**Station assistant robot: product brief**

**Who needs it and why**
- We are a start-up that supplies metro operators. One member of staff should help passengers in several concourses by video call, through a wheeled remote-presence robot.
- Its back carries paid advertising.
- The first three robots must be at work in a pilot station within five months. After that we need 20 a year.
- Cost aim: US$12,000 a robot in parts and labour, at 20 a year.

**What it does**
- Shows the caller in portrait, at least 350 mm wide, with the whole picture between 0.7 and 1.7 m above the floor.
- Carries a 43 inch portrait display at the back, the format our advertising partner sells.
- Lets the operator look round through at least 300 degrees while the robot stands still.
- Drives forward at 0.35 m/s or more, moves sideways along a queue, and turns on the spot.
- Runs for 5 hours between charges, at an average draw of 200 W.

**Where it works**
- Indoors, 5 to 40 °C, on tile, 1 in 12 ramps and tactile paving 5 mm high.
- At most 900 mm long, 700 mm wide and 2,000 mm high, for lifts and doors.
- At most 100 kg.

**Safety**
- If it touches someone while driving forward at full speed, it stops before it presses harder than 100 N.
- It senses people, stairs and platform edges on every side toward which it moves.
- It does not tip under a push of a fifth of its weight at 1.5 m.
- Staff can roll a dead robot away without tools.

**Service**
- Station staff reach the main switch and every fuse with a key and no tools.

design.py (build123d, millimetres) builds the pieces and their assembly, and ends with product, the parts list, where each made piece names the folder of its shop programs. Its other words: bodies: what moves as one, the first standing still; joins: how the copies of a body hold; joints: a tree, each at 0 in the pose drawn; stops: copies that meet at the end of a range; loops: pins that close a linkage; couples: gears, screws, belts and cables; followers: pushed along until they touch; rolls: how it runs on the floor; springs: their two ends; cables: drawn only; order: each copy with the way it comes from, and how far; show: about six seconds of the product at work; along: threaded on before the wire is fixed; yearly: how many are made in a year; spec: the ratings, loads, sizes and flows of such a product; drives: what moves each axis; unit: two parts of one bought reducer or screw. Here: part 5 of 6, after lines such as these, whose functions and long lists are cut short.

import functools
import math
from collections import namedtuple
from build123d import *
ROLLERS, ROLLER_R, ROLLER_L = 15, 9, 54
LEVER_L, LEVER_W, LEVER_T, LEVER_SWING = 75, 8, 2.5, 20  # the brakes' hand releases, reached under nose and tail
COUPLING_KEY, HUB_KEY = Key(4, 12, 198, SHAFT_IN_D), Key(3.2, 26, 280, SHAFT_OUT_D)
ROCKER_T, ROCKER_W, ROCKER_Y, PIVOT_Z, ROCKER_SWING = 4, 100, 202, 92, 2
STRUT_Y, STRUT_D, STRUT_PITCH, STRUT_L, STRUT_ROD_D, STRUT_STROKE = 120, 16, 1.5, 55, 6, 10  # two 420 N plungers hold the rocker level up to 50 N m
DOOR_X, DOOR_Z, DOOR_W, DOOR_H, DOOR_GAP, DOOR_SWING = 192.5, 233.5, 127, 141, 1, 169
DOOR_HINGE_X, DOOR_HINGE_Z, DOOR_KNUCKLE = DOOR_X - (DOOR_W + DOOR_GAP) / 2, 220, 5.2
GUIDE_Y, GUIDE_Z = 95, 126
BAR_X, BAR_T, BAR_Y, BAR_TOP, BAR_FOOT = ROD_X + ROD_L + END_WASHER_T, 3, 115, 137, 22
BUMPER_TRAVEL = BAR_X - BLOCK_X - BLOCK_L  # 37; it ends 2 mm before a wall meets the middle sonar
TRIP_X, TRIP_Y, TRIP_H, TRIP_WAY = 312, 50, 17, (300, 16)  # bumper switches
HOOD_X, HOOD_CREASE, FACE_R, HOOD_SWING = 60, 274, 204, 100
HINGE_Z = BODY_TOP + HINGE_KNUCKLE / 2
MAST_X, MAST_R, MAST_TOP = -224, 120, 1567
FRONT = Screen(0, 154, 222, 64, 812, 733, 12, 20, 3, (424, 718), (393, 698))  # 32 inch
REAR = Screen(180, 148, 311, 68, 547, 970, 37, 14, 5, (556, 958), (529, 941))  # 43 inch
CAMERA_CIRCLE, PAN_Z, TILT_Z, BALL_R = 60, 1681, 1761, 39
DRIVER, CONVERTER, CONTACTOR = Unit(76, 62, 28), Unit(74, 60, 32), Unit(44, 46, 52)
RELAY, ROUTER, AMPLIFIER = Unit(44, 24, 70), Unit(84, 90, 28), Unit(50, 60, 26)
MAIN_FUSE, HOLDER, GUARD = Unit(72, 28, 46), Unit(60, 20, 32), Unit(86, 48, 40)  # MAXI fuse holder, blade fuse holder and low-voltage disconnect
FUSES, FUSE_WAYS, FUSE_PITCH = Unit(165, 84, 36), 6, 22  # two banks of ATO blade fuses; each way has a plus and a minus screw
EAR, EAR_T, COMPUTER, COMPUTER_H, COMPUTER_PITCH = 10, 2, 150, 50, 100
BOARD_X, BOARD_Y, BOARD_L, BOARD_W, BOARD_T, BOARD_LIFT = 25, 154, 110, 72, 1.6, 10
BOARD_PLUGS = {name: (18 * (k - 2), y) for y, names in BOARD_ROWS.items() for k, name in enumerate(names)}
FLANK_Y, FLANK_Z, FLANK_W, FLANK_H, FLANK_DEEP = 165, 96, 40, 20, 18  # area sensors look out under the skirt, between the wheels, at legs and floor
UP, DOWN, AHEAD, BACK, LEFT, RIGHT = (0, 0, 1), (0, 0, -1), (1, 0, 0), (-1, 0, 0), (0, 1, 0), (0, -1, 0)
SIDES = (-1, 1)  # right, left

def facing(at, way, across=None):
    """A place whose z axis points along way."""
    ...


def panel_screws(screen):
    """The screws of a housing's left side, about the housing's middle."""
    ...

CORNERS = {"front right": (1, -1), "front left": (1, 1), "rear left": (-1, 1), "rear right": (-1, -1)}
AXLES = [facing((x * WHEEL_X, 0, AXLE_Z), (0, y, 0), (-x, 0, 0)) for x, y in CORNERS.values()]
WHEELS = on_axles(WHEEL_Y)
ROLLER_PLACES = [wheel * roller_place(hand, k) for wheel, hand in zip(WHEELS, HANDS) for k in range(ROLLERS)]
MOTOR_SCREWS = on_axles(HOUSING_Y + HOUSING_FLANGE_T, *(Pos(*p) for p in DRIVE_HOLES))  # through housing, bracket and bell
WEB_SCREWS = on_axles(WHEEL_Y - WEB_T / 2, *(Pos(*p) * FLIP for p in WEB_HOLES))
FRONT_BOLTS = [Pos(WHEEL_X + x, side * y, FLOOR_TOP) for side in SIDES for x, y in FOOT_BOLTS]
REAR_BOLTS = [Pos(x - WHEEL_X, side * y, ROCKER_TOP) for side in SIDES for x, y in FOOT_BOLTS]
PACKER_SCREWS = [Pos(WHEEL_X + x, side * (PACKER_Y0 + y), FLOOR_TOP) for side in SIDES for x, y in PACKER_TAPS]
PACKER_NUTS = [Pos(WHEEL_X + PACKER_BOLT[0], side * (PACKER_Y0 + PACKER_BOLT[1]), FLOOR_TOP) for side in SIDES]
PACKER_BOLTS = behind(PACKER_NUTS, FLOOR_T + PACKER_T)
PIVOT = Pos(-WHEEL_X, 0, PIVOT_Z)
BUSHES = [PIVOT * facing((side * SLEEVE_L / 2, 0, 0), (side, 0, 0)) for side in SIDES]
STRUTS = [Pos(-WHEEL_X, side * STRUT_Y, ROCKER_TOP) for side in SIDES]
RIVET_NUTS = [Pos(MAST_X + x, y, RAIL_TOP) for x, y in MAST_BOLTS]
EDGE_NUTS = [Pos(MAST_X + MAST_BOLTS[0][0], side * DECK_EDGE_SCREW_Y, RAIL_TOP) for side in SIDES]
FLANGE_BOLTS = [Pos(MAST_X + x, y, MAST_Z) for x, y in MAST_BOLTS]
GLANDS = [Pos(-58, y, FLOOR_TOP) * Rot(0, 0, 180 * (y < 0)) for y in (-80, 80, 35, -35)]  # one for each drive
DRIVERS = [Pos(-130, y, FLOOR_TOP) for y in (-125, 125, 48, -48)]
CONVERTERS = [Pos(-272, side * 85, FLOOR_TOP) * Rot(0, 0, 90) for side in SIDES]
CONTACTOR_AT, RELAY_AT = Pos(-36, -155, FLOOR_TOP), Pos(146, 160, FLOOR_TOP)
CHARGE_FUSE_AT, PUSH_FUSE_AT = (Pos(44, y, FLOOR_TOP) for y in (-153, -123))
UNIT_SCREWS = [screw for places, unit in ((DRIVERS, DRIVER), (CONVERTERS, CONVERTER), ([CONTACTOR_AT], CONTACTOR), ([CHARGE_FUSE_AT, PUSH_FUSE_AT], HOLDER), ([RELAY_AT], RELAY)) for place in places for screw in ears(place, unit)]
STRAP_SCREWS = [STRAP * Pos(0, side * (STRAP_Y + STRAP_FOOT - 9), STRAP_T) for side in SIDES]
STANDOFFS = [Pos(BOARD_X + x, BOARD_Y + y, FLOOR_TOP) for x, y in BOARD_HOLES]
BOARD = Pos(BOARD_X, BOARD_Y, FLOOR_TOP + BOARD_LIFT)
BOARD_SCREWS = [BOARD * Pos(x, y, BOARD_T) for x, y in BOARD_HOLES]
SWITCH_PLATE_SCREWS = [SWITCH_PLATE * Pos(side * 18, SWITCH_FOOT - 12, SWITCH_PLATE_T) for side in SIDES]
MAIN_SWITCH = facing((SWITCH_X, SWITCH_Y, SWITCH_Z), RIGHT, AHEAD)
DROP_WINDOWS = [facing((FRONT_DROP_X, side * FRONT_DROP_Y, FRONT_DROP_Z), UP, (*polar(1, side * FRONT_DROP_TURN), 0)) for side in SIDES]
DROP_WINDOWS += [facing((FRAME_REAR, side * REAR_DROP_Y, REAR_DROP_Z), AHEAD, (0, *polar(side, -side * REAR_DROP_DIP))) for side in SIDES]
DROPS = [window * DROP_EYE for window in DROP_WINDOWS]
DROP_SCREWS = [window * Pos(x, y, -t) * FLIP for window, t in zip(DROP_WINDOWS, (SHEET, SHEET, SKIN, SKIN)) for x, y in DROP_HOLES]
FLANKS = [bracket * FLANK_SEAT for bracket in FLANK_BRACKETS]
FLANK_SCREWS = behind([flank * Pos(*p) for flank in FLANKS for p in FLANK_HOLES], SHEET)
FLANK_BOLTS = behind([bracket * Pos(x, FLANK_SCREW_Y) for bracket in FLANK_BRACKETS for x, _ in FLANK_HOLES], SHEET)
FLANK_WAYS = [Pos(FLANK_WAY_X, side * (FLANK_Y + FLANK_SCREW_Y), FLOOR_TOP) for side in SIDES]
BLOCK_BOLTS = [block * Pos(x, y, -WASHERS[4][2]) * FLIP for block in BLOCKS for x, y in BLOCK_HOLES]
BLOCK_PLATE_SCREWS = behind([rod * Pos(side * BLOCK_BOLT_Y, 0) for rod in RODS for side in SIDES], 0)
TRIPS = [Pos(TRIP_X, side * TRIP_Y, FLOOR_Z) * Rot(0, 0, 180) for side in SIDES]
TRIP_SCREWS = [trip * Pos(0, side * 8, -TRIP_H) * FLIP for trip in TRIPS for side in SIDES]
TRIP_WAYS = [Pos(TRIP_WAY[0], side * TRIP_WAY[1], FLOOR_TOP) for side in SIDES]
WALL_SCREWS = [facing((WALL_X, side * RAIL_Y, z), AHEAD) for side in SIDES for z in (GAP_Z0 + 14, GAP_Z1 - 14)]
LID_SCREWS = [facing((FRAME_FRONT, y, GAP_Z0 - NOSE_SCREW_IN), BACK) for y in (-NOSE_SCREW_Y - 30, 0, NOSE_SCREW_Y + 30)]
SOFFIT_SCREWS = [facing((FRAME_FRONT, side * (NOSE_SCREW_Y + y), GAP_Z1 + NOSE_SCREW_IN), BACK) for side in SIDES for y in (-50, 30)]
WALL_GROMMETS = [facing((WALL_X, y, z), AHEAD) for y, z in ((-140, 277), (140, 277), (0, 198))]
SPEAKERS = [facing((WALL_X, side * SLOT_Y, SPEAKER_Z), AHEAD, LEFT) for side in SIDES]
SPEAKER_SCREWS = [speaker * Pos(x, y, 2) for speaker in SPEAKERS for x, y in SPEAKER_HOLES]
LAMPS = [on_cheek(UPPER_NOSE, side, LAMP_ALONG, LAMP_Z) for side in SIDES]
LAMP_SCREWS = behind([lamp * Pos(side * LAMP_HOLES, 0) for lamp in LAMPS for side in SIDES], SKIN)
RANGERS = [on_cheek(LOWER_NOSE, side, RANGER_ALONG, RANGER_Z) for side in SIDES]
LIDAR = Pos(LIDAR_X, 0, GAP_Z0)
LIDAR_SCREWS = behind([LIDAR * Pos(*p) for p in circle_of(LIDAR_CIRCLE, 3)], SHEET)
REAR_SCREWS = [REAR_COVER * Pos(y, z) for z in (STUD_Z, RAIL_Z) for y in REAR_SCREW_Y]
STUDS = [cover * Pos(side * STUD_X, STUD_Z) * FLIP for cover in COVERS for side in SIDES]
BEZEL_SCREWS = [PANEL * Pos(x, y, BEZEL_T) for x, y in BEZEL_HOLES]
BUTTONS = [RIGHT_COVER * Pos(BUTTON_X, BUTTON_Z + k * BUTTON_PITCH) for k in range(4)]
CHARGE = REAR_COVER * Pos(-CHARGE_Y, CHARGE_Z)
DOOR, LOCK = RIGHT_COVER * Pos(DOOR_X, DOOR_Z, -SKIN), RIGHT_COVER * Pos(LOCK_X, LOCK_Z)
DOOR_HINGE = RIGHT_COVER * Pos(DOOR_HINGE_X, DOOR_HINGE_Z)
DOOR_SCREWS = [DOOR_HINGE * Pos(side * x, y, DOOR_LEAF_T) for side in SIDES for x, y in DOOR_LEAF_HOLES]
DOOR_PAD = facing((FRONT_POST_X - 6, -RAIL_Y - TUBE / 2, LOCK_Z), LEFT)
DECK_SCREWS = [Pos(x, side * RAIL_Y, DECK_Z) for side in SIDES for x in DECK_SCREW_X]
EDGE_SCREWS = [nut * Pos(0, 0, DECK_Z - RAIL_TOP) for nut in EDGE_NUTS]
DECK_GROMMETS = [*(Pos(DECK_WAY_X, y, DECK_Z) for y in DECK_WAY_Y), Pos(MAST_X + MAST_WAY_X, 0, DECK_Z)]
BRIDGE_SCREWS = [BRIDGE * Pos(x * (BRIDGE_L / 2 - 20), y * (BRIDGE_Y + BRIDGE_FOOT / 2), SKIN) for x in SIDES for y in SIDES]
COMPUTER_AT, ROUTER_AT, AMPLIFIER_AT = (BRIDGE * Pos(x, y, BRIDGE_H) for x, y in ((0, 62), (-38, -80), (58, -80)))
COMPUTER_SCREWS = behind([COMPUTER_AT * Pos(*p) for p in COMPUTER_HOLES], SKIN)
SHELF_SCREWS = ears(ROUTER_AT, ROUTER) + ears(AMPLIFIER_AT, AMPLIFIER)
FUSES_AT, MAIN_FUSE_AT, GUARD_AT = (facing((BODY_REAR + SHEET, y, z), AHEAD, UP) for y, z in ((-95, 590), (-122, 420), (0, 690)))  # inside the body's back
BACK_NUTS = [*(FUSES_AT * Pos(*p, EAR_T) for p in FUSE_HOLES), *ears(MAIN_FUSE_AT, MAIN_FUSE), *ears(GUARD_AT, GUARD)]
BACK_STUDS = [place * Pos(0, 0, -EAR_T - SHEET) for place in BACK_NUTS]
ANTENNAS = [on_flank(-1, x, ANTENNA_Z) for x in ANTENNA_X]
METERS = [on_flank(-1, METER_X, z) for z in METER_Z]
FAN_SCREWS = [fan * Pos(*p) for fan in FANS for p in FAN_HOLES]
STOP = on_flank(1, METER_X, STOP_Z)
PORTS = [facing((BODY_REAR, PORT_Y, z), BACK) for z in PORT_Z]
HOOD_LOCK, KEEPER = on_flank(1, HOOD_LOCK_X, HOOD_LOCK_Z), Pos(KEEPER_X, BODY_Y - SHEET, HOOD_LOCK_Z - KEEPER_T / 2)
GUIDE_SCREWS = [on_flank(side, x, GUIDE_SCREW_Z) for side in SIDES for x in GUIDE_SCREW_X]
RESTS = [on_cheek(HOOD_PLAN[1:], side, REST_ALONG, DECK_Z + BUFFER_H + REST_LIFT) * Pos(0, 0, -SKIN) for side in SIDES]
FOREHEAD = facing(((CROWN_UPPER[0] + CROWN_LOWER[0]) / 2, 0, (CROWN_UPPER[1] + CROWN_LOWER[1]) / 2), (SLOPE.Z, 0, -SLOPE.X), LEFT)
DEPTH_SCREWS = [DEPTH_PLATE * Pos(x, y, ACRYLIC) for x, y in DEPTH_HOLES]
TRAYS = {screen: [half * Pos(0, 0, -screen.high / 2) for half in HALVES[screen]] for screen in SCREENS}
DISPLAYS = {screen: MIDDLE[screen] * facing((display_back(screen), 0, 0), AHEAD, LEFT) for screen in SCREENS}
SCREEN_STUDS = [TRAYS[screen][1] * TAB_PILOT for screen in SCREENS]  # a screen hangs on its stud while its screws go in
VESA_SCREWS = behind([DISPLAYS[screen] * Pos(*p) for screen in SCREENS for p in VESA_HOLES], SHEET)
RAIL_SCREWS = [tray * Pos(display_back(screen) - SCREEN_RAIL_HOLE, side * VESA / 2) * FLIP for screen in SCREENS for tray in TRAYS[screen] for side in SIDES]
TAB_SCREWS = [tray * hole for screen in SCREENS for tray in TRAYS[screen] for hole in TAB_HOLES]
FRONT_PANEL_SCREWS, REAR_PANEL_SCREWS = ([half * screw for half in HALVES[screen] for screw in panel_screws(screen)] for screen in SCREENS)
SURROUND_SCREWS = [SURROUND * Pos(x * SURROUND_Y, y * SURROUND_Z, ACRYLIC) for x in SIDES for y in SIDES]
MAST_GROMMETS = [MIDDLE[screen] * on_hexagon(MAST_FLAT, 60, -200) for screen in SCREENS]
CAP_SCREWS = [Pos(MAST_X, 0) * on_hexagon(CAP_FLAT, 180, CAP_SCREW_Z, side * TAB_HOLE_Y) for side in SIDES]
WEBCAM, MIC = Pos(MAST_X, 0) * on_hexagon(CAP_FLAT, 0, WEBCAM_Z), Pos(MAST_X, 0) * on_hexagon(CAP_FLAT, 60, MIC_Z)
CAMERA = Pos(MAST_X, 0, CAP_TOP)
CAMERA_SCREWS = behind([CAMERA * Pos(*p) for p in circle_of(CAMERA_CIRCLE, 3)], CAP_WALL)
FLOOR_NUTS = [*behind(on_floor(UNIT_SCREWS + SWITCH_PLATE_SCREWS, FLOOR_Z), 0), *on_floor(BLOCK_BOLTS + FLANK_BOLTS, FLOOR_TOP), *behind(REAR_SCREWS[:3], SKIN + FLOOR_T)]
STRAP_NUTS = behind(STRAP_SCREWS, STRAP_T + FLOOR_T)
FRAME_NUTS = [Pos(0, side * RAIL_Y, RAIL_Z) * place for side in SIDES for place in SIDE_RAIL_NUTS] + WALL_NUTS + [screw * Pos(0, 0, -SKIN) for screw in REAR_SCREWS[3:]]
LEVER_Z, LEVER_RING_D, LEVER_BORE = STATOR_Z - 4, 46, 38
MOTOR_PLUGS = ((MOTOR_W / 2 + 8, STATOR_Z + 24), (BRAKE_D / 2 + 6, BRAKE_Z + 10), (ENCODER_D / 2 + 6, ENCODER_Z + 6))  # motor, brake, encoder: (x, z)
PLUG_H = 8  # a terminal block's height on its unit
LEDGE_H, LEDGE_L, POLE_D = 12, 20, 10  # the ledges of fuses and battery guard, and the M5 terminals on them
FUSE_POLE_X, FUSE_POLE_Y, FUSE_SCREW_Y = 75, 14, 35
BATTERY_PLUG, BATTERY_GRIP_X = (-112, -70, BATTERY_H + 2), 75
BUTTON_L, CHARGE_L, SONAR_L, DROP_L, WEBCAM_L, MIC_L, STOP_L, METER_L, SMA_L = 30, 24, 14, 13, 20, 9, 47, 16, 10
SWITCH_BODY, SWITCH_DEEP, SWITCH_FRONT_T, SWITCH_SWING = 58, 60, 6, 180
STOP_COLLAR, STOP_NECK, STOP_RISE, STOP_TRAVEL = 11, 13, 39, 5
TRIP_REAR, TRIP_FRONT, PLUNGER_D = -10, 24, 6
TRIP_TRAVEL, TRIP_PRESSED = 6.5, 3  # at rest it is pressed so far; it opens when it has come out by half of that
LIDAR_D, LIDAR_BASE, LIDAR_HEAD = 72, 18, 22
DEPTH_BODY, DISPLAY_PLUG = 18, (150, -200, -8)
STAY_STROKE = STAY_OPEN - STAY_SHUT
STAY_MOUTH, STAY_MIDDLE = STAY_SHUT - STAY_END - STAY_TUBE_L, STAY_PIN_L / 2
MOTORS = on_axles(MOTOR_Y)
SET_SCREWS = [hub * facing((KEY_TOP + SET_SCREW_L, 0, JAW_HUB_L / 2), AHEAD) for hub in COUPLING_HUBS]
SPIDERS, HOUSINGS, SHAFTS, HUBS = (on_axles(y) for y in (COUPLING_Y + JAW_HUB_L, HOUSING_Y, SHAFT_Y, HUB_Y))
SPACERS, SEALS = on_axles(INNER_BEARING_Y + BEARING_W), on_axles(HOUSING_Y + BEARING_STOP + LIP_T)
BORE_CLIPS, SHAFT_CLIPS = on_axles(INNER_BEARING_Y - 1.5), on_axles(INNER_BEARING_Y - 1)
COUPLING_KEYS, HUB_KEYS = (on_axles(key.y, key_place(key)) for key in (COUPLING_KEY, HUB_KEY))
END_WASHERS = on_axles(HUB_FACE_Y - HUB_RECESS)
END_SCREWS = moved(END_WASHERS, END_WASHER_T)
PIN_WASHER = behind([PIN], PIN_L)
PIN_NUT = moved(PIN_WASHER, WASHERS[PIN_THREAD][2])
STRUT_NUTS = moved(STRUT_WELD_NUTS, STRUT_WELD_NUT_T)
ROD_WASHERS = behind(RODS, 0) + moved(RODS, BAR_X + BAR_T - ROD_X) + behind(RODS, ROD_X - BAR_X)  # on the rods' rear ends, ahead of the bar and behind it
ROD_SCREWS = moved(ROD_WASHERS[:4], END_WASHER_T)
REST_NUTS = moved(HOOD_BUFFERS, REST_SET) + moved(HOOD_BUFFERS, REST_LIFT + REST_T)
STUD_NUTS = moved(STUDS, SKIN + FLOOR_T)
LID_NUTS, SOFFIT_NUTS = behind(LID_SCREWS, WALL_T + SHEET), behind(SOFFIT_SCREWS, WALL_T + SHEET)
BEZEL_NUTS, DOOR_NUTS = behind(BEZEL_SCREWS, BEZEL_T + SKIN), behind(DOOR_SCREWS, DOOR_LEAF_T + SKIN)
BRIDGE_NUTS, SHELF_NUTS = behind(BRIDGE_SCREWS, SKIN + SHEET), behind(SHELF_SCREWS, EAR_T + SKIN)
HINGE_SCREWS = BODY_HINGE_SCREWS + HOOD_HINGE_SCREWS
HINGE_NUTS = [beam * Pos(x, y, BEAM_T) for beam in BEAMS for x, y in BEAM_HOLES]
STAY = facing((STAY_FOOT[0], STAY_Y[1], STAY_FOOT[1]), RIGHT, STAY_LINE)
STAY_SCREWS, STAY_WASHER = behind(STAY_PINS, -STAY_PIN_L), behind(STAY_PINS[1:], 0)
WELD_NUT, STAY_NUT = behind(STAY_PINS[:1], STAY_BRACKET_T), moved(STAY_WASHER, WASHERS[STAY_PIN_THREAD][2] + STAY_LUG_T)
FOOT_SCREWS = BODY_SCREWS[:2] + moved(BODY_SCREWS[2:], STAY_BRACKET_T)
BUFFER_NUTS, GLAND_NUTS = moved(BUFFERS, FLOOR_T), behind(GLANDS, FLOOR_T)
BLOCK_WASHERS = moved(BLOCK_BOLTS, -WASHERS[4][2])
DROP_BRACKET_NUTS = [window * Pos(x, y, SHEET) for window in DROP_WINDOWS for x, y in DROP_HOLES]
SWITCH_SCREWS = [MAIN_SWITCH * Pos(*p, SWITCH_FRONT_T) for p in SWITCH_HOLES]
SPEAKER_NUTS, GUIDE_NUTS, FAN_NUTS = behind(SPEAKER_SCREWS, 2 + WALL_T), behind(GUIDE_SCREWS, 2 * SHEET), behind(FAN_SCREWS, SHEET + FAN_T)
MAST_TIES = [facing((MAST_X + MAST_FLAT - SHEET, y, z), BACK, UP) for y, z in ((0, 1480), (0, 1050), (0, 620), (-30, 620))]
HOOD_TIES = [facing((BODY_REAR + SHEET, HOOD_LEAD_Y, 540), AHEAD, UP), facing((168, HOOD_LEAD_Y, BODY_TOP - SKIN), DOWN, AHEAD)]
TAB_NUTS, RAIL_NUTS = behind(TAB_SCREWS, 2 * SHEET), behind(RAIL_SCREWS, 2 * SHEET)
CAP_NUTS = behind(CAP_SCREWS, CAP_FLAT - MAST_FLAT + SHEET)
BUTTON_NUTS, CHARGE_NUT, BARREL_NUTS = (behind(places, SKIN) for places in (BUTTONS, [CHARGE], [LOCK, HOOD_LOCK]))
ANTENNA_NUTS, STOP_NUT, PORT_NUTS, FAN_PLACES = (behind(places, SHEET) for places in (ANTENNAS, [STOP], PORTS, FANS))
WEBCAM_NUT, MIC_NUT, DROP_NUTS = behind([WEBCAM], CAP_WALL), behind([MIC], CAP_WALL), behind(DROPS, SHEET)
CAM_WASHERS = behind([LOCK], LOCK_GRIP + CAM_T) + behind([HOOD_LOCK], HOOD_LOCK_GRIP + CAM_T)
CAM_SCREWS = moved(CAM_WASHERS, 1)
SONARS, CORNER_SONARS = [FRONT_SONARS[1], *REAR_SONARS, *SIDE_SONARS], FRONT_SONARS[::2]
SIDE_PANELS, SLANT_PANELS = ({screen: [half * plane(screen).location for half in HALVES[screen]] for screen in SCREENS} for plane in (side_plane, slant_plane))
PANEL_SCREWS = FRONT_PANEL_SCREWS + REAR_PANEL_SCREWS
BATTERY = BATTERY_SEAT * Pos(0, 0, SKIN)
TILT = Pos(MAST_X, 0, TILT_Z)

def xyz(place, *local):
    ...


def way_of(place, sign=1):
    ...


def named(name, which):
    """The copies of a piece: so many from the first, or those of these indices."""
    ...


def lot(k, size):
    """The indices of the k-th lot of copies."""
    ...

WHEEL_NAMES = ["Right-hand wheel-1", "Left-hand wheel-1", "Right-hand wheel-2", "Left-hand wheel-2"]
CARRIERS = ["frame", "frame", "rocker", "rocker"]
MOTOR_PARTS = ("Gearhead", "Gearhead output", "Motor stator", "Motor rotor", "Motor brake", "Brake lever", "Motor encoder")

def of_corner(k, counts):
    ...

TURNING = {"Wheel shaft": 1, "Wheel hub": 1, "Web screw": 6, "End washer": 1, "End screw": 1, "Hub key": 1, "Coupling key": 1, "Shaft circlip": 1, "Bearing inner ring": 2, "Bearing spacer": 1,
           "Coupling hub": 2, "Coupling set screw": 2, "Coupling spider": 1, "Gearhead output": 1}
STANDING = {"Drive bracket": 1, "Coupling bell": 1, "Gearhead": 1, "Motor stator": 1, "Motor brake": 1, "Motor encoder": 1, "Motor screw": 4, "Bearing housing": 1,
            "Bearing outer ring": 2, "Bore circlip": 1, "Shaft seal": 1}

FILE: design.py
BODIES = {
    "frame": ["Floor-1"],
    "rocker": ["Rocker-1", "Rocker sleeve-1", *named("Rocker bush", 2), *named("Rear foot bolt", len(REAR_BOLTS)), *of_corner(2, STANDING), *of_corner(3, STANDING)],
    "right rocker rod": ["Rocker plunger rod-1"],
    "left rocker rod": ["Rocker plunger rod-2"],
    **{f"{corner} wheel": [WHEEL_NAMES[k], *of_corner(k, TURNING)] for k, corner in enumerate(CORNERS)},
    **{f"roller {k + 1}": named("Roller", [k]) for k in range(len(ROLLER_PLACES))},
    **{f"{corner} rotor": named("Motor rotor", [k]) for k, corner in enumerate(CORNERS)},
    **{f"{corner} release": named("Brake lever", [k]) for k, corner in enumerate(CORNERS)},
    "camera yoke": ["Camera yoke-1"],
    "camera ball": ["Camera ball-1"],
    "lidar head": ["Lidar head-1"],
    "hood": ["Hood wall-1", "Hood crown-1", "Forehead window-1", "Depth camera-1", *named("Depth camera screw", 4), *named("Hood hinge moving leaf", 2),
             "Hood beam-1", *named("Hinge nut", lot(1, 4)), *named("Hinge screw", lot(1, 4)), "Stay lug-1", "Stay pin-2", "Stay washer-1", "Stay nut-1", "Hood cable tie-2", "Hood lock barrel-1", "Lock nut-2",
             "Forehead plate-1", *named("Hood rest", 2), *named("Hood buffer", 2), *named("Hood buffer nut", 4)],
    "hood lock": ["Hood lock plug-1", "Hood lock cam-1", "Cam washer-2", "Cam screw-2"],
    "stay sleeve": ["Hood stay sleeve-1"],
    "stay bar": ["Hood stay bar-1"],
    "door": ["Door-1", "Door hinge moving leaf-1", *named("Door nut", lot(1, 2)), *named("Door screw", lot(1, 2)), "Lock barrel-1", "Lock nut-1"],
    "lock": ["Lock plug-1", "Lock cam-1", "Cam washer-1", "Cam screw-1"],
    "bumper": ["Bumper band-1", "Bumper pad-1", "Bumper strip-1", "Bumper plate-1", "Bumper bar-1", *named("Guide rod", 2), *named("Rod washer", 6), *named("Rod screw", 4)],
    "right plunger": ["Bumper switch plunger-1"],
    "left plunger": ["Bumper switch plunger-2"],
    "stop head": ["Stop button head-1"],
    "switch knob": ["Main switch knob-1"],
}


def joint(name, kind, on, moves, at, axis, span=None, **more):
    return {"name": name, "type": kind, "on": on, "moves": moves, "at": at, "axis": axis, **({"range": span} if span else {}), **more}


JOINTS = [
    joint("rocker", "hinge", "frame", "rocker", xyz(PIVOT), AHEAD, [-ROCKER_SWING, ROCKER_SWING], holds_by="load"),
    *(joint(f"{side} rocker plunger", "slide", "frame", f"{side} rocker rod", xyz(strut, 0, 0, STRUT_STROKE), UP, [0, STRUT_STROKE]) for side, strut in zip(("right", "left"), STRUTS)),
    *(joint(f"{corner} {part}", "hinge", on, f"{corner} {part}", xyz(place), LEFT) for part, places in (("wheel", WHEELS), ("rotor", MOTORS)) for corner, on, place in zip(CORNERS, CARRIERS, places)),
    *(joint(f"{corner} release", "hinge", CARRIERS[k], f"{corner} release", xyz(MOTORS[k], 0, 0, LEVER_Z), way_of(MOTORS[k]), [0, LEVER_SWING], holds_by=[f"Motor brake-{k + 1}", f"Brake lever-{k + 1}"])
      for k, corner in enumerate(CORNERS)),
    *(joint(f"roller {k + 1}", "hinge", f"{list(CORNERS)[k // ROLLERS]} wheel", f"roller {k + 1}", xyz(place), way_of(place)) for k, place in enumerate(ROLLER_PLACES)),
    joint("camera pan", "hinge", "frame", "camera yoke", [MAST_X, 0, PAN_Z], UP, [-170, 170]),
    joint("camera tilt", "hinge", "camera yoke", "camera ball", xyz(TILT), RIGHT, [-30, 90]),
    joint("lidar", "hinge", "frame", "lidar head", xyz(LIDAR, 0, 0, LIDAR_BASE), UP),
    joint("hood", "hinge", "frame", "hood", [HOOD_X, 0, HINGE_Z], RIGHT, [0, HOOD_SWING], holds_by=["Hood hinge fixed leaf-1", "Hood hinge moving leaf-1"], after={"hood lock": 90}),  # with the gas spring, they hold it at any angle
    joint("hood lock", "hinge", "hood", "hood lock", xyz(HOOD_LOCK), LEFT, [0, 90], holds_by=["Hood lock barrel-1", "Hood lock plug-1"]),
    joint("stay swing", "hinge", "frame", "stay bar", xyz(STAY), RIGHT),
    joint("stay", "slide", "stay bar", "stay sleeve", xyz(STAY, STAY_MOUTH, 0, STAY_MIDDLE), way_of(STAY * facing((0, 0, 0), AHEAD)), [0, STAY_STROKE]),
    joint("door", "hinge", "frame", "door", xyz(DOOR_HINGE, 0, 0, DOOR_KNUCKLE / 2), DOWN, [0, DOOR_SWING], holds_by="hand", after={"lock": 90}),
    joint("lock", "hinge", "door", "lock", xyz(LOCK), LEFT, [0, 90], holds_by=["Lock barrel-1", "Lock plug-1"]),
    joint("bumper", "slide", "frame", "bumper", [BAR_X, 0, GUIDE_Z], BACK, [0, BUMPER_TRAVEL]),
    *(joint(f"{side} bumper switch", "slide", "frame", f"{side} plunger", xyz(trip, TRIP_FRONT, 0, -TRIP_H / 2), BACK, [TRIP_PRESSED - TRIP_TRAVEL, TRIP_PRESSED]) for side, trip in zip(("right", "left"), TRIPS)),
    joint("stop button", "slide", "frame", "stop head", xyz(STOP), RIGHT, [0, STOP_TRAVEL], holds_by=["Stop button-1", "Stop button head-1"]),
    joint("main switch", "hinge", "frame", "switch knob", xyz(MAIN_SWITCH), RIGHT, [0, SWITCH_SWING], holds_by=["Main switch-1", "Main switch knob-1"]),  # run, off, charge, push
]


# ---------------------------------------------------------------- joins
def pairs(how, copies, others):
    """Each copy with one of the others, which share them evenly."""
    return [[copy, others[k * len(others) // len(copies)], how] for k, copy in enumerate(copies)]


SIDE_RAILS, HINGE_BEAMS, FRAME_NUT_COPIES = named("Side rail", 2), ["Body beam-1", "Hood beam-1"], named("Frame nut", len(FRAME_NUTS))
JOINS = [
    *pairs("weld", [*named("Post", 6), *named("Front post", 2), *named("Rocker lug", 2), *named("Plunger weld nut", 2), "Battery tray-1"], ["Floor-1"]),
    *pairs("weld", named("Nose rib", 2), ["Nose top-1"]),
    *pairs("weld", [*named("Post", 4), *named("Front post", 2)], SIDE_RAILS * 3),
    *pairs("weld", ["Post-5", "Post-6"], ["Middle rail-1", "Mast rail-1"]),
    *([cross, rail, "weld"] for cross in ("Rear rail-1", "Middle rail-1", "Mast rail-1", "Front rail-1") for rail in SIDE_RAILS),
    *([a + "-1", b + "-1", "weld"] for a, b in (("Rocker sleeve", "Rocker"), ("Bumper band", "Bumper plate"), ("Bumper bar", "Bumper plate"), ("Upper nose", "Soffit"), ("Lower nose", "Nose top"),
                                               ("Body top", "Body shell"), ("Hood keeper", "Body shell"), ("Hood crown", "Hood wall"), ("Mast front", "Mast rear"), ("Mast front", "Mast flange"), ("Mast rear", "Mast flange"))),
    *([a + "-1", b + "-1", "glue"] for a, b in (("Bumper pad", "Bumper band"), ("Bumper strip", "Bumper pad"), ("Hood seal", "Body beam"), ("Forehead window", "Hood crown"), ("Battery pad", "Battery strap"), ("Door pad", "Front post"))),
    *pairs("glue", named("Range sensor", 2), ["Lower nose-1"]),
    *pairs("glue", named("Housing pad", 2), ["Rear tray-1"]),
    *pairs("crimp", named("Rivet nut", 6), ["Rear rail-1", "Middle rail-1", "Mast rail-1"]),
    *pairs("crimp", FRAME_NUT_COPIES[:-7], SIDE_RAILS),
    *pairs("crimp", FRAME_NUT_COPIES[-7:-3], named("Front post", 2)),
    *pairs("crimp", FRAME_NUT_COPIES[-3:] + named("Edge nut", 2), ["Rear rail-1"]),
    *pairs("glue", named("Mast cable tie", len(MAST_TIES)), ["Mast front-1"]),
    *pairs("glue", named("Hood cable tie", 2), ["Body shell-1", "Hood crown-1"]),
    *pairs("press", named("Floor nut", len(FLOOR_NUTS)) + named("Strap nut", 2), ["Floor-1"]),
    *pairs("press", named("Speaker nut", 8), ["Front wall-1"]),
    *pairs("press", named("Drop bracket nut", 8), named("Drop bracket", 4)),
    *pairs("press", named("Guide nut", 4), named("Hood guide", 2)),
    *pairs("press", named("Rocker bush", 2), ["Rocker sleeve-1"]),
    *pairs("press", named("Bearing inner ring", 8), named("Wheel shaft", 4)),
    *pairs("press", named("Shaft seal", 4), named("Bearing housing", 4)),
    *pairs("press", named("Soffit nut", 4), ["Soffit-1"]),
    *pairs("press", named("Nose nut", 3), ["Nose top-1"]),
    *pairs("press", named("Bezel nut", 4), ["Right cover-1"]),
    *pairs("press", named("Door nut", 4), ["Right cover-1", "Door-1"]),
    *pairs("press", named("Cover stud", 4), ["Right cover-1", "Left cover-1"]),
    *pairs("press", named("Back stud", len(BACK_STUDS)), ["Body shell-1"]),
    *pairs("press", named("Deck nut", 4), ["Deck-1"]),
    *pairs("press", named("Shelf nut", 4), ["Bridge-1"]),
    *pairs("weld", HINGE_BEAMS, ["Body top-1", "Hood crown-1"]),
    *pairs("weld", HINGE_BEAMS, ["Body shell-1", "Hood wall-1"]),
    *pairs("weld", named("Hood rest", 2), ["Hood wall-1"]),
    ["Stay lug-1", "Hood beam-1", "weld"],
    ["Weld nut-1", "Stay bracket-1", "weld"],
    ["Hole plug-1", "Body shell-1", "snap"],
    *pairs("press", named("Hinge nut", 8), HINGE_BEAMS),
    *pairs("press", named("Mast nut", 8), ["Mast front-1", "Mast rear-1"]),
    *pairs("press", named("Screen stud", 2), ["Mast front-1", "Mast rear-1"]),
    *pairs("press", named("Cap nut", 2), ["Mast rear-1"]),
    *pairs("press", named("Rail nut", 8), [f"{end} screen rail-{k}" for end in ("Front", "Rear") for k in (1, 2, 2, 1)]),
    *pairs("snap", ["Sonar-1", *named("Corner sonar", 2)], ["Lower nose-1"]),
    *pairs("snap", named("Sonar", range(1, 4)), ["Rear cover-1"]),
    *pairs("snap", named("Sonar", range(4, 6)), ["Right cover-1", "Left cover-1"]),
    *pairs("snap", named("Meter", 2), ["Body shell-1"]),
]


# ---------------------------------------------------------------- order of assembly
def put(copies, way=None, travel=100):
    """One step; a name without a number is the only copy."""
    copies = [copies] if isinstance(copies, str) else copies
    copies = [copy if copy[0] == "@" or copy.rpartition("-")[2].isdigit() else copy + "-1" for copy in copies]
    return {"put": copies, **({"path": way} if way and not isinstance(way[0], (int, float)) else {"from": way, "travel": travel} if way else {})}


def fit(name, places, which=None, sign=1, travel=40):
    """Steps that bring copies in along their own z axes."""
    steps = {}
    for k in which or range(len(places)):
        steps.setdefault(tuple(way_of(places[k], sign)), []).append(f"{name}-{k + 1}")
    return [put(copies, way, travel) for way, copies in steps.items()]


def group(name, *steps):
    return {"group": name, "steps": list(steps)}


def drive_steps(k, corner):
    """Each bearing is pressed with its inner ring backed: the outer one by a sleeve from behind, the inner one onto the spacer."""
    out, back = way_of(AXLES[k]), way_of(AXLES[k], -1)
    rings = lambda n: [f"Bearing outer ring-{2 * k + n}", f"Bearing inner ring-{2 * k + n}"]
    key_way = [[COUPLING_KEY.width * c for c in way_of(COUPLING_KEYS[k])], [30 * c for c in back]]
    motor = group(f"{corner} motor", put([f"{part}-{k + 1}" for part in MOTOR_PARTS]), put(named("Coupling hub", [2 * k]), out, 40), *fit("Coupling set screw", SET_SCREWS, [2 * k]),
                  put(named("Coupling spider", [k]), out, 30))
    return [group(f"{corner} drive", put(named("Bearing housing", [k])), put(rings(2), back, 60), *fit("Wheel shaft", SHAFTS, [k], travel=90), put(named("Bearing spacer", [k]), back, 60),
                  put(rings(1), back, 50), *fit("Bore circlip", BORE_CLIPS, [k], -1), *fit("Shaft circlip", SHAFT_CLIPS, [k], -1), *fit("Shaft seal", SEALS, [k], travel=60),
                  put(named("Coupling key", [k]), key_way), *fit("Hub key", HUB_KEYS, [k]), put(named("Coupling hub", [2 * k + 1]), back, 40), *fit("Coupling set screw", SET_SCREWS, [2 * k + 1]),
                  put(named("Drive bracket", [k]), back, 60), put(named("Coupling bell", [k]), back, 70), motor, put(f"@{corner} motor", back, 60), *fit("Motor screw", MOTOR_SCREWS, lot(k, 4), travel=80)),
            put(f"@{corner} drive", DOWN)]


def drop_steps(k):
    return [group(f"drop {k + 1}", put(named("Drop bracket", [k])), *fit("Drop bracket nut", DROP_BRACKET_NUTS, lot(k, 2), travel=10), *fit("Drop sensor", DROPS, [k]), *fit("Drop sensor nut", DROP_NUTS, [k], travel=20)),
            put(f"@drop {k + 1}", way_of(DROP_WINDOWS[k])), *fit("Drop bracket screw", DROP_SCREWS, lot(k, 2))]


def flank_steps(k):
    return [group(f"flank {k + 1}", put(named("Flank bracket", [k])), *fit("Flank sensor", FLANKS, [k]), *fit("Flank sensor screw", FLANK_SCREWS, lot(k, 2))),
            put(f"@flank {k + 1}", DOWN), *fit("Flank bracket screw", FLANK_BOLTS, lot(k, 2))]


def block_steps(k):
    """The blocks' bolts are tightened with the bumper pushed home, which sets the two guides parallel."""
    return [group(f"block {k + 1}", put(named("Guide block", [k])), put(named("Block plate", [k]), BACK, 20), *fit("Block plate screw", BLOCK_PLATE_SCREWS, lot(k, 2)),
                  *(put(bush, AHEAD, 150) for bush in named("Linear ball bush", lot(k, 2)))),
            put(f"@block {k + 1}", BACK, 160)]


def buffer_steps(k):
    return [group(f"buffer {k + 1}", put(named("Hood buffer", [k])), *fit("Hood buffer nut", REST_NUTS, [k])), put(f"@buffer {k + 1}", DOWN, 40), *fit("Hood buffer nut", REST_NUTS, [k + 2])]


def wheel_steps(k, corner):
    out = way_of(AXLES[k])
    return [group(f"{corner} hub", put([WHEEL_NAMES[k], *named("Roller", lot(k, ROLLERS))]), put(named("Wheel hub", [k]), out, 60), *fit("Web screw", WEB_SCREWS, lot(k, 6))),
            put(f"@{corner} hub", out), *fit("End washer", END_WASHERS, [k]), *fit("End screw", END_SCREWS, [k])]


def screen_steps(k, screen, end):
    ahead, back, left = way_of(DISPLAYS[screen]), way_of(DISPLAYS[screen], -1), [0, 1 - 2 * k, 0]
    sides = list(enumerate((left, [0, -left[1], 0])))
    first = k * len(FRONT_PANEL_SCREWS)
    rails = [group(f"{end} rail {n + 1}", put(named(f"{end} screen rail", [n])), *fit("Rail nut", RAIL_NUTS, [4 * k + n, 4 * k + 3 - n])) for n in range(2)]
    return [group(f"{end} screen", put([f"{end} display", f"{end} display glass"]), *rails, put([f"@{end} rail 1", f"@{end} rail 2"], back), *fit("VESA screw", VESA_SCREWS, lot(k, 4)),
                  *fit(f"{end} tray", TRAYS[screen], sign=-1), *fit("Rail screw", RAIL_SCREWS, lot(k, 4)), *(put(named(f"{end} frame", [n]), way, 150) for n, way in sides),
                  *fit(f"{end} side panel", SIDE_PANELS[screen]), *fit(f"{end} slant panel", SLANT_PANELS[screen]),
                  *fit("Panel screw", PANEL_SCREWS, range(first, first + 2 * len(panel_screws(screen))), travel=20)),
            put(f"@{end} screen", ahead, 400), *fit("Tray screw", TAB_SCREWS, lot(k, 4))]


def beam_steps(k):
    return [group(f"beam {k + 1}", put(HINGE_BEAMS[k]), *fit("Hinge nut", HINGE_NUTS, lot(k, 4))), put(f"@beam {k + 1}", DOWN, 40)]


CORNER_LIST = list(enumerate(CORNERS))
ORDER = [
    put("Floor"), *fit("Floor nut", FLOOR_NUTS, travel=10), *fit("Strap nut", STRAP_NUTS, travel=10),
    put([*named("Post", 6), *named("Front post", 2), *named("Plunger weld nut", 2), "Battery tray"], UP),
    put(named("Rocker lug", 2), DOWN),
    put(SIDE_RAILS, UP),
    put(["Rear rail", "Middle rail", "Mast rail", "Front rail"], UP),
    *fit("Rivet nut", RIVET_NUTS), *fit("Edge nut", EDGE_NUTS), *fit("Frame nut", FRAME_NUTS), *fit("Cable gland", GLANDS), *fit("Cable gland nut", GLAND_NUTS), *fit("Switch grommet", TRIP_WAYS),
    *fit("Flank grommet", FLANK_WAYS), *flank_steps(0), *flank_steps(1),
    put(named("Rocker buffer", 2), DOWN), *fit("Buffer nut", BUFFER_NUTS), *fit("Door pad", [DOOR_PAD], sign=-1),
    *(put([f"Bumper switch-{k}", f"Bumper switch plunger-{k}"], DOWN) for k in (1, 2)), *fit("Switch screw", TRIP_SCREWS),
    group("bumper", put("Bumper plate"), put("Bumper band", AHEAD, 150), put("Bumper bar", UP), put("Bumper pad", AHEAD, 170), put("Bumper strip", AHEAD, 170),
          *fit("Rod washer", ROD_WASHERS, range(2, 6)), put(named("Guide rod", 2), BACK), *fit("Rod screw", ROD_SCREWS, lot(1, 2)), put(named("Bumper spring", 2), BACK, 190),
          put(named("Seat washer", 2), BACK, 190), *block_steps(0), *block_steps(1), *fit("Rod washer", ROD_WASHERS, lot(0, 2)), *fit("Rod screw", ROD_SCREWS, lot(0, 2))),
    put("@bumper", DOWN), *fit("Block washer", BLOCK_WASHERS), *fit("Block bolt", BLOCK_BOLTS),
    put(named("Packer", 2), DOWN), *fit("Packer screw", PACKER_SCREWS), *fit("Packer bolt", PACKER_BOLTS), *fit("Packer nut", PACKER_NUTS),
    *(step for k, corner in CORNER_LIST[:2] for step in drive_steps(k, corner)),
    *fit("Front foot bolt", FRONT_BOLTS),
    group("rear axle", put("Rocker"), put("Rocker sleeve", AHEAD, 130), *fit("Rocker bush", BUSHES),
          *(step for k, corner in CORNER_LIST[2:] for step in drive_steps(k, corner)), *fit("Rear foot bolt", REAR_BOLTS)),
    put("@rear axle", DOWN, 150), put("Rocker pin", AHEAD, 160), *fit("Pin washer", PIN_WASHER), *fit("Pin nut", PIN_NUT),
    *(put([f"Rocker plunger-{k}", f"Rocker plunger rod-{k}"], UP, 50) for k in (1, 2)), *fit("Plunger lock nut", STRUT_NUTS),
    *(put(driver, [[0, 0, 70], [130, 0, 0], [0, 0, 200]]) for driver in named("Motor driver", 4)),
    put(["Converter 19 V", "Converter 12 V", "Contactor", "Charge fuse", "Push fuse", "Safety relay", "Switch plate"], UP, 60),
    *fit("Unit screw", UNIT_SCREWS + SWITCH_PLATE_SCREWS),
    put("Main switch", LEFT, 40), put(["Main switch front", "Main switch knob"], RIGHT, 60), *fit("Main switch screw", SWITCH_SCREWS),
    *fit("Standoff", STANDOFFS), put("Controller board", UP, 60), *fit("Board screw", BOARD_SCREWS),
    group("front",
          put("Front wall"), *fit("Speaker nut", SPEAKER_NUTS), *fit("Wall grommet", WALL_GROMMETS), *fit("Speaker", SPEAKERS), *fit("Speaker screw", SPEAKER_SCREWS),
          group("upper nose", put("Soffit"), *fit("Soffit nut", SOFFIT_NUTS, travel=10), put("Upper nose", AHEAD, 150),
                *(put([f"Headlamp-{k + 1}", f"Headlamp reflector-{k + 1}"], way_of(lamp)) for k, lamp in enumerate(LAMPS)), *fit("Lamp screw", LAMP_SCREWS, travel=12), *drop_steps(0), *drop_steps(1)),
          put("@upper nose", AHEAD, 150), *fit("Soffit screw", SOFFIT_SCREWS),
          group("lower nose", put("Nose top"), *fit("Nose nut", LID_NUTS, travel=10), put(named("Nose rib", 2), DOWN, 40), put("Lower nose", AHEAD, 150), put(["Lidar base", "Lidar head"], UP), *fit("Lidar screw", LIDAR_SCREWS),
                *fit("Sonar", SONARS, [0]), *fit("Corner sonar", CORNER_SONARS), *fit("Range sensor", RANGERS)),
          put("@lower nose", AHEAD, 150), *fit("Nose screw", LID_SCREWS)),
    put("@front", AHEAD, 200), *fit("Wall screw", WALL_SCREWS),

    group("right side",
          put("Right cover"), *fit("Cover stud", STUDS, lot(0, 2), -1), *fit("Bezel nut", BEZEL_NUTS), *fit("Door nut", DOOR_NUTS, lot(0, 2)),
          put("Touch panel", RIGHT), put("Panel bezel", RIGHT), *fit("Bezel screw", BEZEL_SCREWS),
          *fit("Push button", BUTTONS), *fit("Push button nut", BUTTON_NUTS), *fit("Sonar", SONARS, [4]),
          group("door", put("Door"), *fit("Door nut", DOOR_NUTS, lot(1, 2)), put(["Door hinge fixed leaf", "Door hinge moving leaf"], RIGHT), *fit("Door screw", DOOR_SCREWS, lot(1, 2)),
                put(["Lock barrel", "Lock plug"], RIGHT), *fit("Lock nut", BARREL_NUTS, [0])),
          put("@door", RIGHT), *fit("Door screw", DOOR_SCREWS, lot(0, 2))),
    put("@right side", RIGHT), put("Lock cam", LEFT, 20), *fit("Cam washer", CAM_WASHERS, [0], travel=20), *fit("Cam screw", CAM_SCREWS, [0], travel=20),
    group("left side", put("Left cover"), *fit("Cover stud", STUDS, lot(1, 2), -1), *fit("Sonar", SONARS, [5])), put("@left side", LEFT), *fit("Cover nut", STUD_NUTS),
    group("back", put("Rear cover"), *fit("Sonar", SONARS, range(1, 4)), put("Charge socket", BACK), *fit("Charge socket nut", CHARGE_NUT), *drop_steps(2), *drop_steps(3)),
    put("@back", BACK), *fit("Rear cover screw", REAR_SCREWS),
    *(step for k, corner in CORNER_LIST for step in wheel_steps(k, corner)),
    group("deck", put("Deck"), *fit("Deck nut", BRIDGE_NUTS), *fit("Deck grommet", DECK_GROMMETS)), put("@deck", UP), *fit("Deck screw", DECK_SCREWS + EDGE_SCREWS),
    group("mast", group("front half", put("Mast front"), *fit("Mast nut", TAB_NUTS, lot(0, 4)), *fit("Screen stud", SCREEN_STUDS, [0], -1)),
          group("rear half", put("Mast rear"), *fit("Mast nut", TAB_NUTS, lot(1, 4)), *fit("Screen stud", SCREEN_STUDS, [1], -1), *fit("Cap nut", CAP_NUTS)),
          put("Mast flange"), put("@front half", UP), put("@rear half", BACK, 200), *fit("Mast grommet", MAST_GROMMETS), *fit("Mast cable tie", MAST_TIES)),
    put("@mast", UP), *fit("Flange bolt", FLANGE_BOLTS),
    *screen_steps(0, FRONT, "Front"), *screen_steps(1, REAR, "Rear"),
    put("Screen surround", AHEAD), *fit("Surround screw", SURROUND_SCREWS), put(named("Housing pad", 2), DOWN, 40),
    put("Battery", UP, 400), group("strap", put("Battery strap"), put("Battery pad", DOWN, 200)), put("@strap", UP, 200), *fit("Strap screw", STRAP_SCREWS),  # through the deck's opening
    group("bridge", put("Bridge"), *fit("Shelf nut", SHELF_NUTS), put(["Computer", "Router", "Amplifier"], UP), *fit("Computer screw", COMPUTER_SCREWS), *fit("Shelf screw", SHELF_SCREWS)),
    put("@bridge", UP, 200), *fit("Bridge screw", BRIDGE_SCREWS),
    group("body",
          put("Body shell"), *fit("Back stud", BACK_STUDS, sign=-1), put("Body top", UP), *beam_steps(0), put("Hood keeper", RIGHT, 40), put("Hood seal", AHEAD, 40), *fit("Hood cable tie", HOOD_TIES, [0]),
          put(["Fuse block", "Main fuse", "Battery guard"], AHEAD, 150), *fit("Back nut", BACK_NUTS),
          *fit("Antenna", ANTENNAS), *fit("Antenna nut", ANTENNA_NUTS), *fit("Port cap", PORTS), *fit("Port cap nut", PORT_NUTS, travel=20),
          *(put([f"Meter-{k}", f"Meter glass-{k}"], RIGHT) for k in (1, 2)), *fit("Fan", FAN_PLACES), *fit("Fan screw", FAN_SCREWS), *fit("Fan nut", FAN_NUTS),
          put(["Stop button", "Stop button head"], LEFT), *fit("Stop button nut", STOP_NUT, travel=60), put("Stop button contacts", RIGHT, 40),
          *(group(f"guide {k + 1}", put(named("Hood guide", [k])), *fit("Guide nut", GUIDE_NUTS, lot(k, 2))) for k in range(2)),
          put("@guide 1", LEFT, 40), put("@guide 2", RIGHT, 40), *fit("Guide screw", GUIDE_SCREWS)),
    put("@body", [[24, 0, 0], [0, 0, 1600]]), group("stay foot", put("Stay bracket"), *fit("Weld nut", WELD_NUT)), put("@stay foot", [[0, 0, 6], [140, 0, 0]]), *fit("Body screw", FOOT_SCREWS),
    group("cap",
          put("Mast cap"), put("Call camera", AHEAD), *fit("Call camera nut", WEBCAM_NUT), *fit("Microphone", [MIC]), *fit("Microphone nut", MIC_NUT),
          put(["Camera base", "Camera yoke", "Camera ball"], UP), *fit("Camera screw", CAMERA_SCREWS)),
    put("@cap", UP), *fit("Cap screw", CAP_SCREWS),
    group("hood",
          put("Hood crown"), put("Hood wall", AHEAD, 400), *beam_steps(1), put("Stay lug", DOWN, 40), *fit("Hood rest", RESTS, sign=-1), *fit("Hood cable tie", HOOD_TIES, [1]),
          *buffer_steps(0), *buffer_steps(1), put("Forehead window", way_of(FOREHEAD)), put("Forehead plate", way_of(FOREHEAD)), *fit("Depth camera", [FOREHEAD], sign=-1),
          *fit("Depth camera screw", DEPTH_SCREWS), *(put([f"Hood hinge fixed leaf-{k}", f"Hood hinge moving leaf-{k}"], UP) for k in (1, 2)), *fit("Hinge screw", HINGE_SCREWS, lot(1, 4)),
          put(["Hood lock barrel", "Hood lock plug"], LEFT), *fit("Lock nut", BARREL_NUTS, [1]), put("Hood lock cam", RIGHT, 20), *fit("Cam washer", CAM_WASHERS, [1]), *fit("Cam screw", CAM_SCREWS, [1]),
          put("Stay washer", RIGHT, 40), put(["Hood stay sleeve", "Hood stay bar"], RIGHT, 40), *fit("Stay pin", STAY_SCREWS, [1], -1), *fit("Stay nut", STAY_NUT, travel=10)),
    put("@hood", [[0, 0, 16], [500, 0, 0]]), *fit("Hinge screw", HINGE_SCREWS, lot(0, 4)),
    *fit("Stay pin", STAY_SCREWS, [0], -1, 60), put("Hole plug", LEFT),  # the hood is swung open meanwhile, to guide the stay's eye
]

# ---------------------------------------------------------------- cables
# Supply rails
#   25.6 V, 28 A   battery > 30 A slow main fuse > main switch; at "run" one pole feeds the contactor and one the battery guard
#   25.6 V, 20 A   contactor > the drives' bank, four 10 A fuses > drivers, 5 A rated and 10 A peak each
#   25.6 V, 8 A    battery guard > the electronics' bank > 19 V converter (10 A fuse), 12 V converter (5 A), safety relay (2 A), first meter (1 A)
#   29.2 V, 10 A   charge socket > 15 A charge fuse > the main switch's third pole, closed only at "charge"; the charger is outside the robot
#   25.6 V, 1.2 A  the main switch's fourth pole, closed only at "push" > 2 A push fuse > the drivers' release inputs > brakes
#   19 V, 10 A     converter > computer (2 A), front display (1.6 A), rear display (2.5 A)
#   12 V, 5 A      converter > controller board (1.4 A, 2 A fuse), router, amplifier, pan-tilt camera (0.5 A each), second meter
#   5 V            computer's USB ports > lidar, depth camera, call camera, microphone
# The drivers report the battery's voltage, and at 24.8 V the robot calls to be charged. At 24 V the battery guard cuts off the electronics' bank,
# and with the safety relay the contactor too: 1 mA remains. With no supply at all, each brake is opened by its lever; the controller tries the brakes before it drives.
# Each wheel's driver takes its motor (three phases), its encoder (five cores) and its brake (two cores).
# Forward, behind the bumper, the drivers are limited to 0.4 m/s. Backward and sideways they are limited to 0.2 m/s, and a spin to 20 degrees a second
# (0.17 m/s at the rear screen's corner); each of these is barred while a sonar or flank sensor finds something within 0.3 m on that side.
# No move is made toward a place where a drop or flank sensor misses the floor.
# At rest on the level the drivers hold with 75 N at the floor: a harder push rolls the robot away before a wheel lifts.
# Where the controller board's tilt sensor finds more than 2 degrees, the brakes close at every stop.
# The stop button opens the safety relay's first circuit: the drivers ramp to rest, and 0.5 s later the contactor drops and the brakes close.
# A bumper switch opens its second circuit: the drivers ramp to rest and then bar forward travel only, so that the robot can back off.
# Ramps are 3 m/s2, and 3.5 m/s2 for the bumper: 1.5 mm to open the switch, 8 mm in 20 ms of delay and 23 mm of braking take 32.5 of its 37 mm.
# The controller board reaches the drivers by CAN, the computer and touch panel by RS-232, and sonars, range, drop and flank sensors by two RS-485 chains;
# it reads the push buttons and the safety relay, resets that by a dry contact, and switches the headlamps and fans. The amplifier feeds the speakers.
# POWER and RETURN leads are single cores, of 6 mm2 where they are 6 across; all others hold their return, which ends on the fuse block's negative bar or at their source.
# Leads that run as one bundle are drawn side by side, and without their plugs
BEND = 3.6  # a cable's bend radius, in diameters
POWER, RETURN, SHEATH, SIGNAL, MOTOR = "red rubber", "black rubber", "black rubber", "grey rubber", "orange rubber"
ELECTRONICS, DRIVES = SIDES  # the fuse block's banks


def plug(place, x, y, z, way=UP):
    """A cable's end on a piece: its z axis is the way that the cable leaves."""
    return place * facing((x, y, z), way)


def terminal(place, unit, row, x):
    return plug(place, x, row * (unit.width / 2 - 5.5), unit.height + PLUG_H)


def pole(place, unit, end):
    """The terminal at one end of a fuse holder or of the battery guard."""
    return plug(place, end * (unit.length - LEDGE_L) / 2, 0, LEDGE_H + PLUG_H)


def bank_feed(bank):
    return plug(FUSES_AT, FUSE_POLE_X, bank * FUSE_POLE_Y, LEDGE_H + PLUG_H)


def fuse(bank, way):
    """The lead leaves sideways from the way's plus screw; its return goes under the minus screw beside it."""
    return plug(FUSES_AT, FUSE_PITCH * (way - FUSE_WAYS / 2 + 0.25), bank * (FUSE_SCREW_Y + 4), LEDGE_H + 3, (0, bank, 0))


def minus(bank, way):
    return fuse(bank, way + 0.5)


def contactor(row, x):
    return terminal(CONTACTOR_AT, CONTACTOR, row, x)


def relay(row, x):
    return terminal(RELAY_AT, RELAY, row, x)


def driver(k, row, x):
    return terminal(DRIVERS[k], DRIVER, row, x)


def converter(volts, row, x):
    return terminal(CONVERTERS[volts == 12], CONVERTER, row, x)


def battery_pole(side):
    x, y, z = BATTERY_PLUG
    return plug(BATTERY, x, y + 9 * side, z)


def bumper_switch(k):
    """The lead leaves toward the robot's middle."""
    return plug(TRIPS[k], TRIP_X - TRIP_WAY[0], 12 * SIDES[k], -TRIP_H / 2, (0, SIDES[k], 0))


def flank_plug(k, up):
    """The lead leaves toward the tail."""
    return plug(FLANKS[k], SIDES[k] * FLANK_W / 2, up, FLANK_DEEP / 2, (SIDES[k], 0, 0))


def main_switch(x, deep=40):
    return plug(MAIN_SWITCH, x, SWITCH_BODY / 2, -deep, LEFT)


def header(name, x=0):
    return plug(BOARD * Pos(*BOARD_PLUGS[name]), x, 0, BOARD_T)


def port(y):
    return plug(COMPUTER_AT, -COMPUTER / 2 - 4, y, 20, BACK)


def motor_plug(k, n):
    return plug(MOTORS[k], MOTOR_PLUGS[n][0], 0, MOTOR_PLUGS[n][1], AHEAD)


def tail(place, length, x=0, y=0):
    """The back of a fitting."""
    return plug(place, x, y, -length, DOWN)


def display_plug(screen, y):
    return tail(DISPLAYS[screen], -DISPLAY_PLUG[2], DISPLAY_PLUG[0], DISPLAY_PLUG[1] + y)


def corners_of(d, start, moves, end):
    """A move such as "z200" or "x-58,y80" goes to those coordinates; a bare letter takes the far end's."""
    first, last = (place * Pos(0, 0, BEND * d) for place in (start, end))
    points = [start.position, first.position]
    for move in moves.split():
        at = dict(zip("xyz", points[-1]))
        at.update({word[0]: float(word[1:]) if word[1:] else tuple(last.position)["xyz".index(word)] for word in move.split(",")})
        points.append(Vector(*at.values()))
    corners = points[:1]
    for point in (*points[1:], last.position, end.position):
        if (point - corners[-1]).length > 0.1:
            if len(corners) > 1 and (corners[-1] - corners[-2]).normalized().cross((point - corners[-1]).normalized()).length < 0.01:
                corners.pop()
            corners.append(point)
    return corners


def lead(d, finish, start, moves, end, rides=("frame", 0)):
    """A cable with rounded corners; rides names the body that carries its start and so many of its corners."""
    corners = corners_of(d, start, moves, end)
    ways = [(b - a).normalized() for a, b in zip(corners, corners[1:])]
    through = [(rides[0], corners[0], ways[0])]
    for k, (corner, u, v) in enumerate(zip(corners[1:], ways, ways[1:])):
        half, radius = math.acos(u.dot(v)) / 2, (BEND - 0.1) * d
        arc = ((corner - u * radius * math.tan(half), u), (corner + (v - u).normalized() * radius * (1 / math.cos(half) - 1), (u + v).normalized()), (corner + v * radius * math.tan(half), v))
        through += [(rides[0] if k < rides[1] else "frame", *point) for point in arc]
    through.append(("frame", corners[-1], ways[-1]))
    return {"d": d, "finish": finish, "through": [[body, [round(c, 2) for c in at], [round(c, 3) for c in way]] for body, at, way in through]}


CABLES = [
    # battery, main fuse, main switch, contactor and battery guard
    lead(6, POWER, battery_pole(-1), "z y", pole(MAIN_FUSE_AT, MAIN_FUSE, -1)),
    lead(6, RETURN, battery_pole(1), "z410 y,z470 z", plug(FUSES_AT, -FUSE_POLE_X, 0, LEDGE_H + PLUG_H)),
    lead(6, POWER, pole(MAIN_FUSE_AT, MAIN_FUSE, 1), "y-165 z400 x-42,z350 z279 x70 x,y", main_switch(-18)),
    lead(6, POWER, pole(GUARD_AT, GUARD, -1), "z560 x-42,y-20,z350 z270 y-125 x5,y-174,z291 x90 x,y", main_switch(-6)),
    lead(6, POWER, pole(GUARD_AT, GUARD, 1), "y", bank_feed(ELECTRONICS)),
    lead(2.5, RETURN, plug(GUARD_AT, 0, GUARD.width / 2, LEDGE_H + 3, LEFT), "z", minus(ELECTRONICS, 4)),
    lead(6, POWER, main_switch(6), "z294 x90 z246 y-186 x y", contactor(1, 13)),
    lead(6, POWER, bank_feed(DRIVES), "y-156 z600 x-42,z500 z300 x,y,z240", contactor(1, -13)),
    # charge socket
    lead(6, POWER, main_switch(18), "x210 z150 y-198 x108 z195 y x", pole(CHARGE_FUSE_AT, HOLDER, 1)),
    lead(4, POWER, pole(CHARGE_FUSE_AT, HOLDER, -1), "z198 x-255 y-201 z y", tail(CHARGE, CHARGE_L, 0, -4)),
    lead(4, RETURN, minus(DRIVES, 4), "y-172.5 z420 x-49,y-171,z350 z291 y-201 x-249 z y", tail(CHARGE, CHARGE_L, 0, 4)),
    # drivers and converters
    lead(5, SHEATH, fuse(DRIVES, 0), "y-152.5 z264 x y", driver(1, -1, -26)),
    lead(5, SHEATH, fuse(DRIVES, 1), "y-157.5 z258 x y", driver(2, -1, -26)),
    lead(5, SHEATH, fuse(DRIVES, 2), "y-162.5 z243 y-87 x y", driver(3, 1, -26)),
    lead(5, SHEATH, fuse(DRIVES, 3), "y-167.5 z237 y x", driver(0, 1, -26)),
    lead(5, SHEATH, fuse(ELECTRONICS, 0), "y-26 z237 y x", converter(19, -1, 0)),
    lead(5, SHEATH, fuse(ELECTRONICS, 1), "y-20 z231 y x", converter(12, -1, 0)),
    # motors, brakes and encoders
    lead(6, MOTOR, motor_plug(0, 0), "x-9 y-30 x-58 y-83 z y-144 x", driver(0, 1, 28)),
    lead(3, SHEATH, motor_plug(0, 1), "x-6 z99 y-76 x-55 z x", driver(0, 1, 18)),
    lead(3, SIGNAL, motor_plug(0, 2), "x-84 z99 y-76 x-61 z183 x-87 y z216 x", driver(0, 1, 10)),
    lead(6, MOTOR, motor_plug(1, 0), "x-9 y30 x-58 y83 z y39 x", driver(1, -1, 28)),
    lead(3, SHEATH, motor_plug(1, 1), "x-6 z99 x-55 y76 z183 x z216 y", driver(1, -1, 18)),
    lead(3, SIGNAL, motor_plug(1, 2), "z99 y76 x-61 z183 y54 x z216 y", driver(1, -1, 10)),
    lead(6, MOTOR, motor_plug(2, 0), "x-144 z135 y-6 x-58 z90 y38 z216 y-21 x y", driver(2, -1, 28), rides=("rocker", 1)),
    lead(3, SHEATH, motor_plug(2, 1), "x-162 y63 z124 y31 x-61 z x-84 y54 x", driver(2, -1, 18), rides=("rocker", 1)),
    lead(3, SIGNAL, motor_plug(2, 2), "x-174 z54 y-18 x-55 z124 y31 z y-15 x-147 y", driver(2, -1, 10), rides=("rocker", 1)),
    lead(6, MOTOR, motor_plug(3, 0), "x-141 z126 y6 z81 y-38 x-58 z225 y21 x y", driver(3, 1, 28), rides=("rocker", 1)),
    lead(3, SHEATH, motor_plug(3, 1), "x-147 y-9 x-123 y-31 x-61 z x-90 y-54 x", driver(3, 1, 18), rides=("rocker", 1)),
    lead(3, SIGNAL, motor_plug(3, 2), "x-174 z54 y-54 x-55 y-31 z195 x-90 y-54 x y", driver(3, 1, 10), rides=("rocker", 1)),
    # 19 V
    lead(4, SHEATH, converter(19, 1, -20), "z231 x-108 z304.6 y63 x-56 z372 y z", port(-58)),
    lead(4, SHEATH, display_plug(FRONT, 3.5), "x-137.4 x-204,y34.6 y-26.5 z948 x-137.1 z375 x-182 y7 z249 y x", converter(19, 1, 0)),
    lead(4, SHEATH, display_plug(REAR, 3.5), "x-310.6 x-244,y-34.6 y-3 x-213 y-33.5 z804 x-137.1 z602 y-63 z348 y-7 x-182 z255 y x", converter(19, 1, 20)),
    # 12 V
    lead(4, SHEATH, converter(12, 1, 26), "z201 x y", header("supply")),
    lead(3.5, SHEATH, converter(12, 1, -26), "x-108 z297 y-63 x-56 z x20 x70,y", terminal(ROUTER_AT, ROUTER, 1, -30)),
    lead(3.5, SHEATH, converter(12, 1, -13), "z282 y-63 x-49 z y-90 x", terminal(AMPLIFIER_AT, AMPLIFIER, 1, -14)),
    lead(3.5, SHEATH, converter(12, 1, 0), "z270 x-156 y0 x-182 z366 y-30 x-137.1 y-3.5 z1575 x-183 y30 x y", tail(CAMERA, 0, 0, 4)),
    # meters
    lead(2.5, SHEATH, converter(12, 1, 13), "z285 x-24 y-45 x-42 y-63 z345 x-24 y-190 z370 x,y,z420 z", tail(METERS[1], METER_L, 10)),
    lead(2.5, SHEATH, fuse(ELECTRONICS, 5), "z657 y-159 x z", tail(METERS[0], METER_L, -10)),
    # stop circuit
    lead(3, SHEATH, fuse(ELECTRONICS, 2), "y-15 z291 x-27 y132 z234 y x", relay(-1, -13)),
    lead(3, SHEATH, relay(-1, 0), "z264 x-30 y102 z222 y-78 z246 x-72 z216 y x", contactor(-1, -13)),
    lead(4, SIGNAL, relay(1, -13), "x-49 y77 z390 y114 x9 z x", tail(STOP, STOP_L)),
    lead(2.5, SIGNAL, bumper_switch(0), "y-16 z151 x252 y z", relay(-1, 13)),
    lead(2.5, SIGNAL, bumper_switch(1), "y16 z151 x262 y z", relay(1, 13)),
    lead(3, SIGNAL, relay(1, 0), "y207 x105 y x", header("relay")),
    # stop and forward limit from the relay, and brake release from the main switch, looped through the drivers
    lead(3, SIGNAL, relay(-1, -6.5), "z240 x,y", driver(1, 1, 0)),
    lead(3, SIGNAL, driver(1, 1, -22), "z195 x-174 y x", driver(2, 1, -22)),
    lead(3, SIGNAL, driver(2, 1, 0), "z201 x-186 y x", driver(3, -1, 0)),
    lead(3, SIGNAL, driver(3, -1, -22), "z195 x-174 y x", driver(0, -1, -22)),
    lead(3, POWER, driver(0, -1, 30), "z195 y x", pole(PUSH_FUSE_AT, HOLDER, -1)),
    lead(5, POWER, pole(PUSH_FUSE_AT, HOLDER, 1), "z x y", main_switch(0, 20)),
    # CAN bus
    lead(3, SIGNAL, header("can"), "z y", driver(1, 1, 10)),
    lead(3, SIGNAL, driver(1, 1, -10), "", driver(2, 1, -10)),
    lead(3, SIGNAL, driver(2, 1, 10), "z207 x-144 y x", driver(3, -1, 10)),
    lead(3, SIGNAL, driver(3, -1, -10), "", driver(0, -1, -10)),
    # front sensor chain
    lead(2.5, SIGNAL, header("front sensors"), "z189 y144 x267 z276 x z294 y z", tail(DROPS[1], DROP_L, 0, -2)),
    lead(2.5, SIGNAL, tail(DROPS[1], DROP_L, 0, 2), "y", tail(DROPS[0], DROP_L, 0, -2)),
    lead(2.5, SIGNAL, tail(DROPS[0], DROP_L, 0, 2), "z282 y-138 x270 z x y", tail(RANGERS[0], 5, 0, 2)),
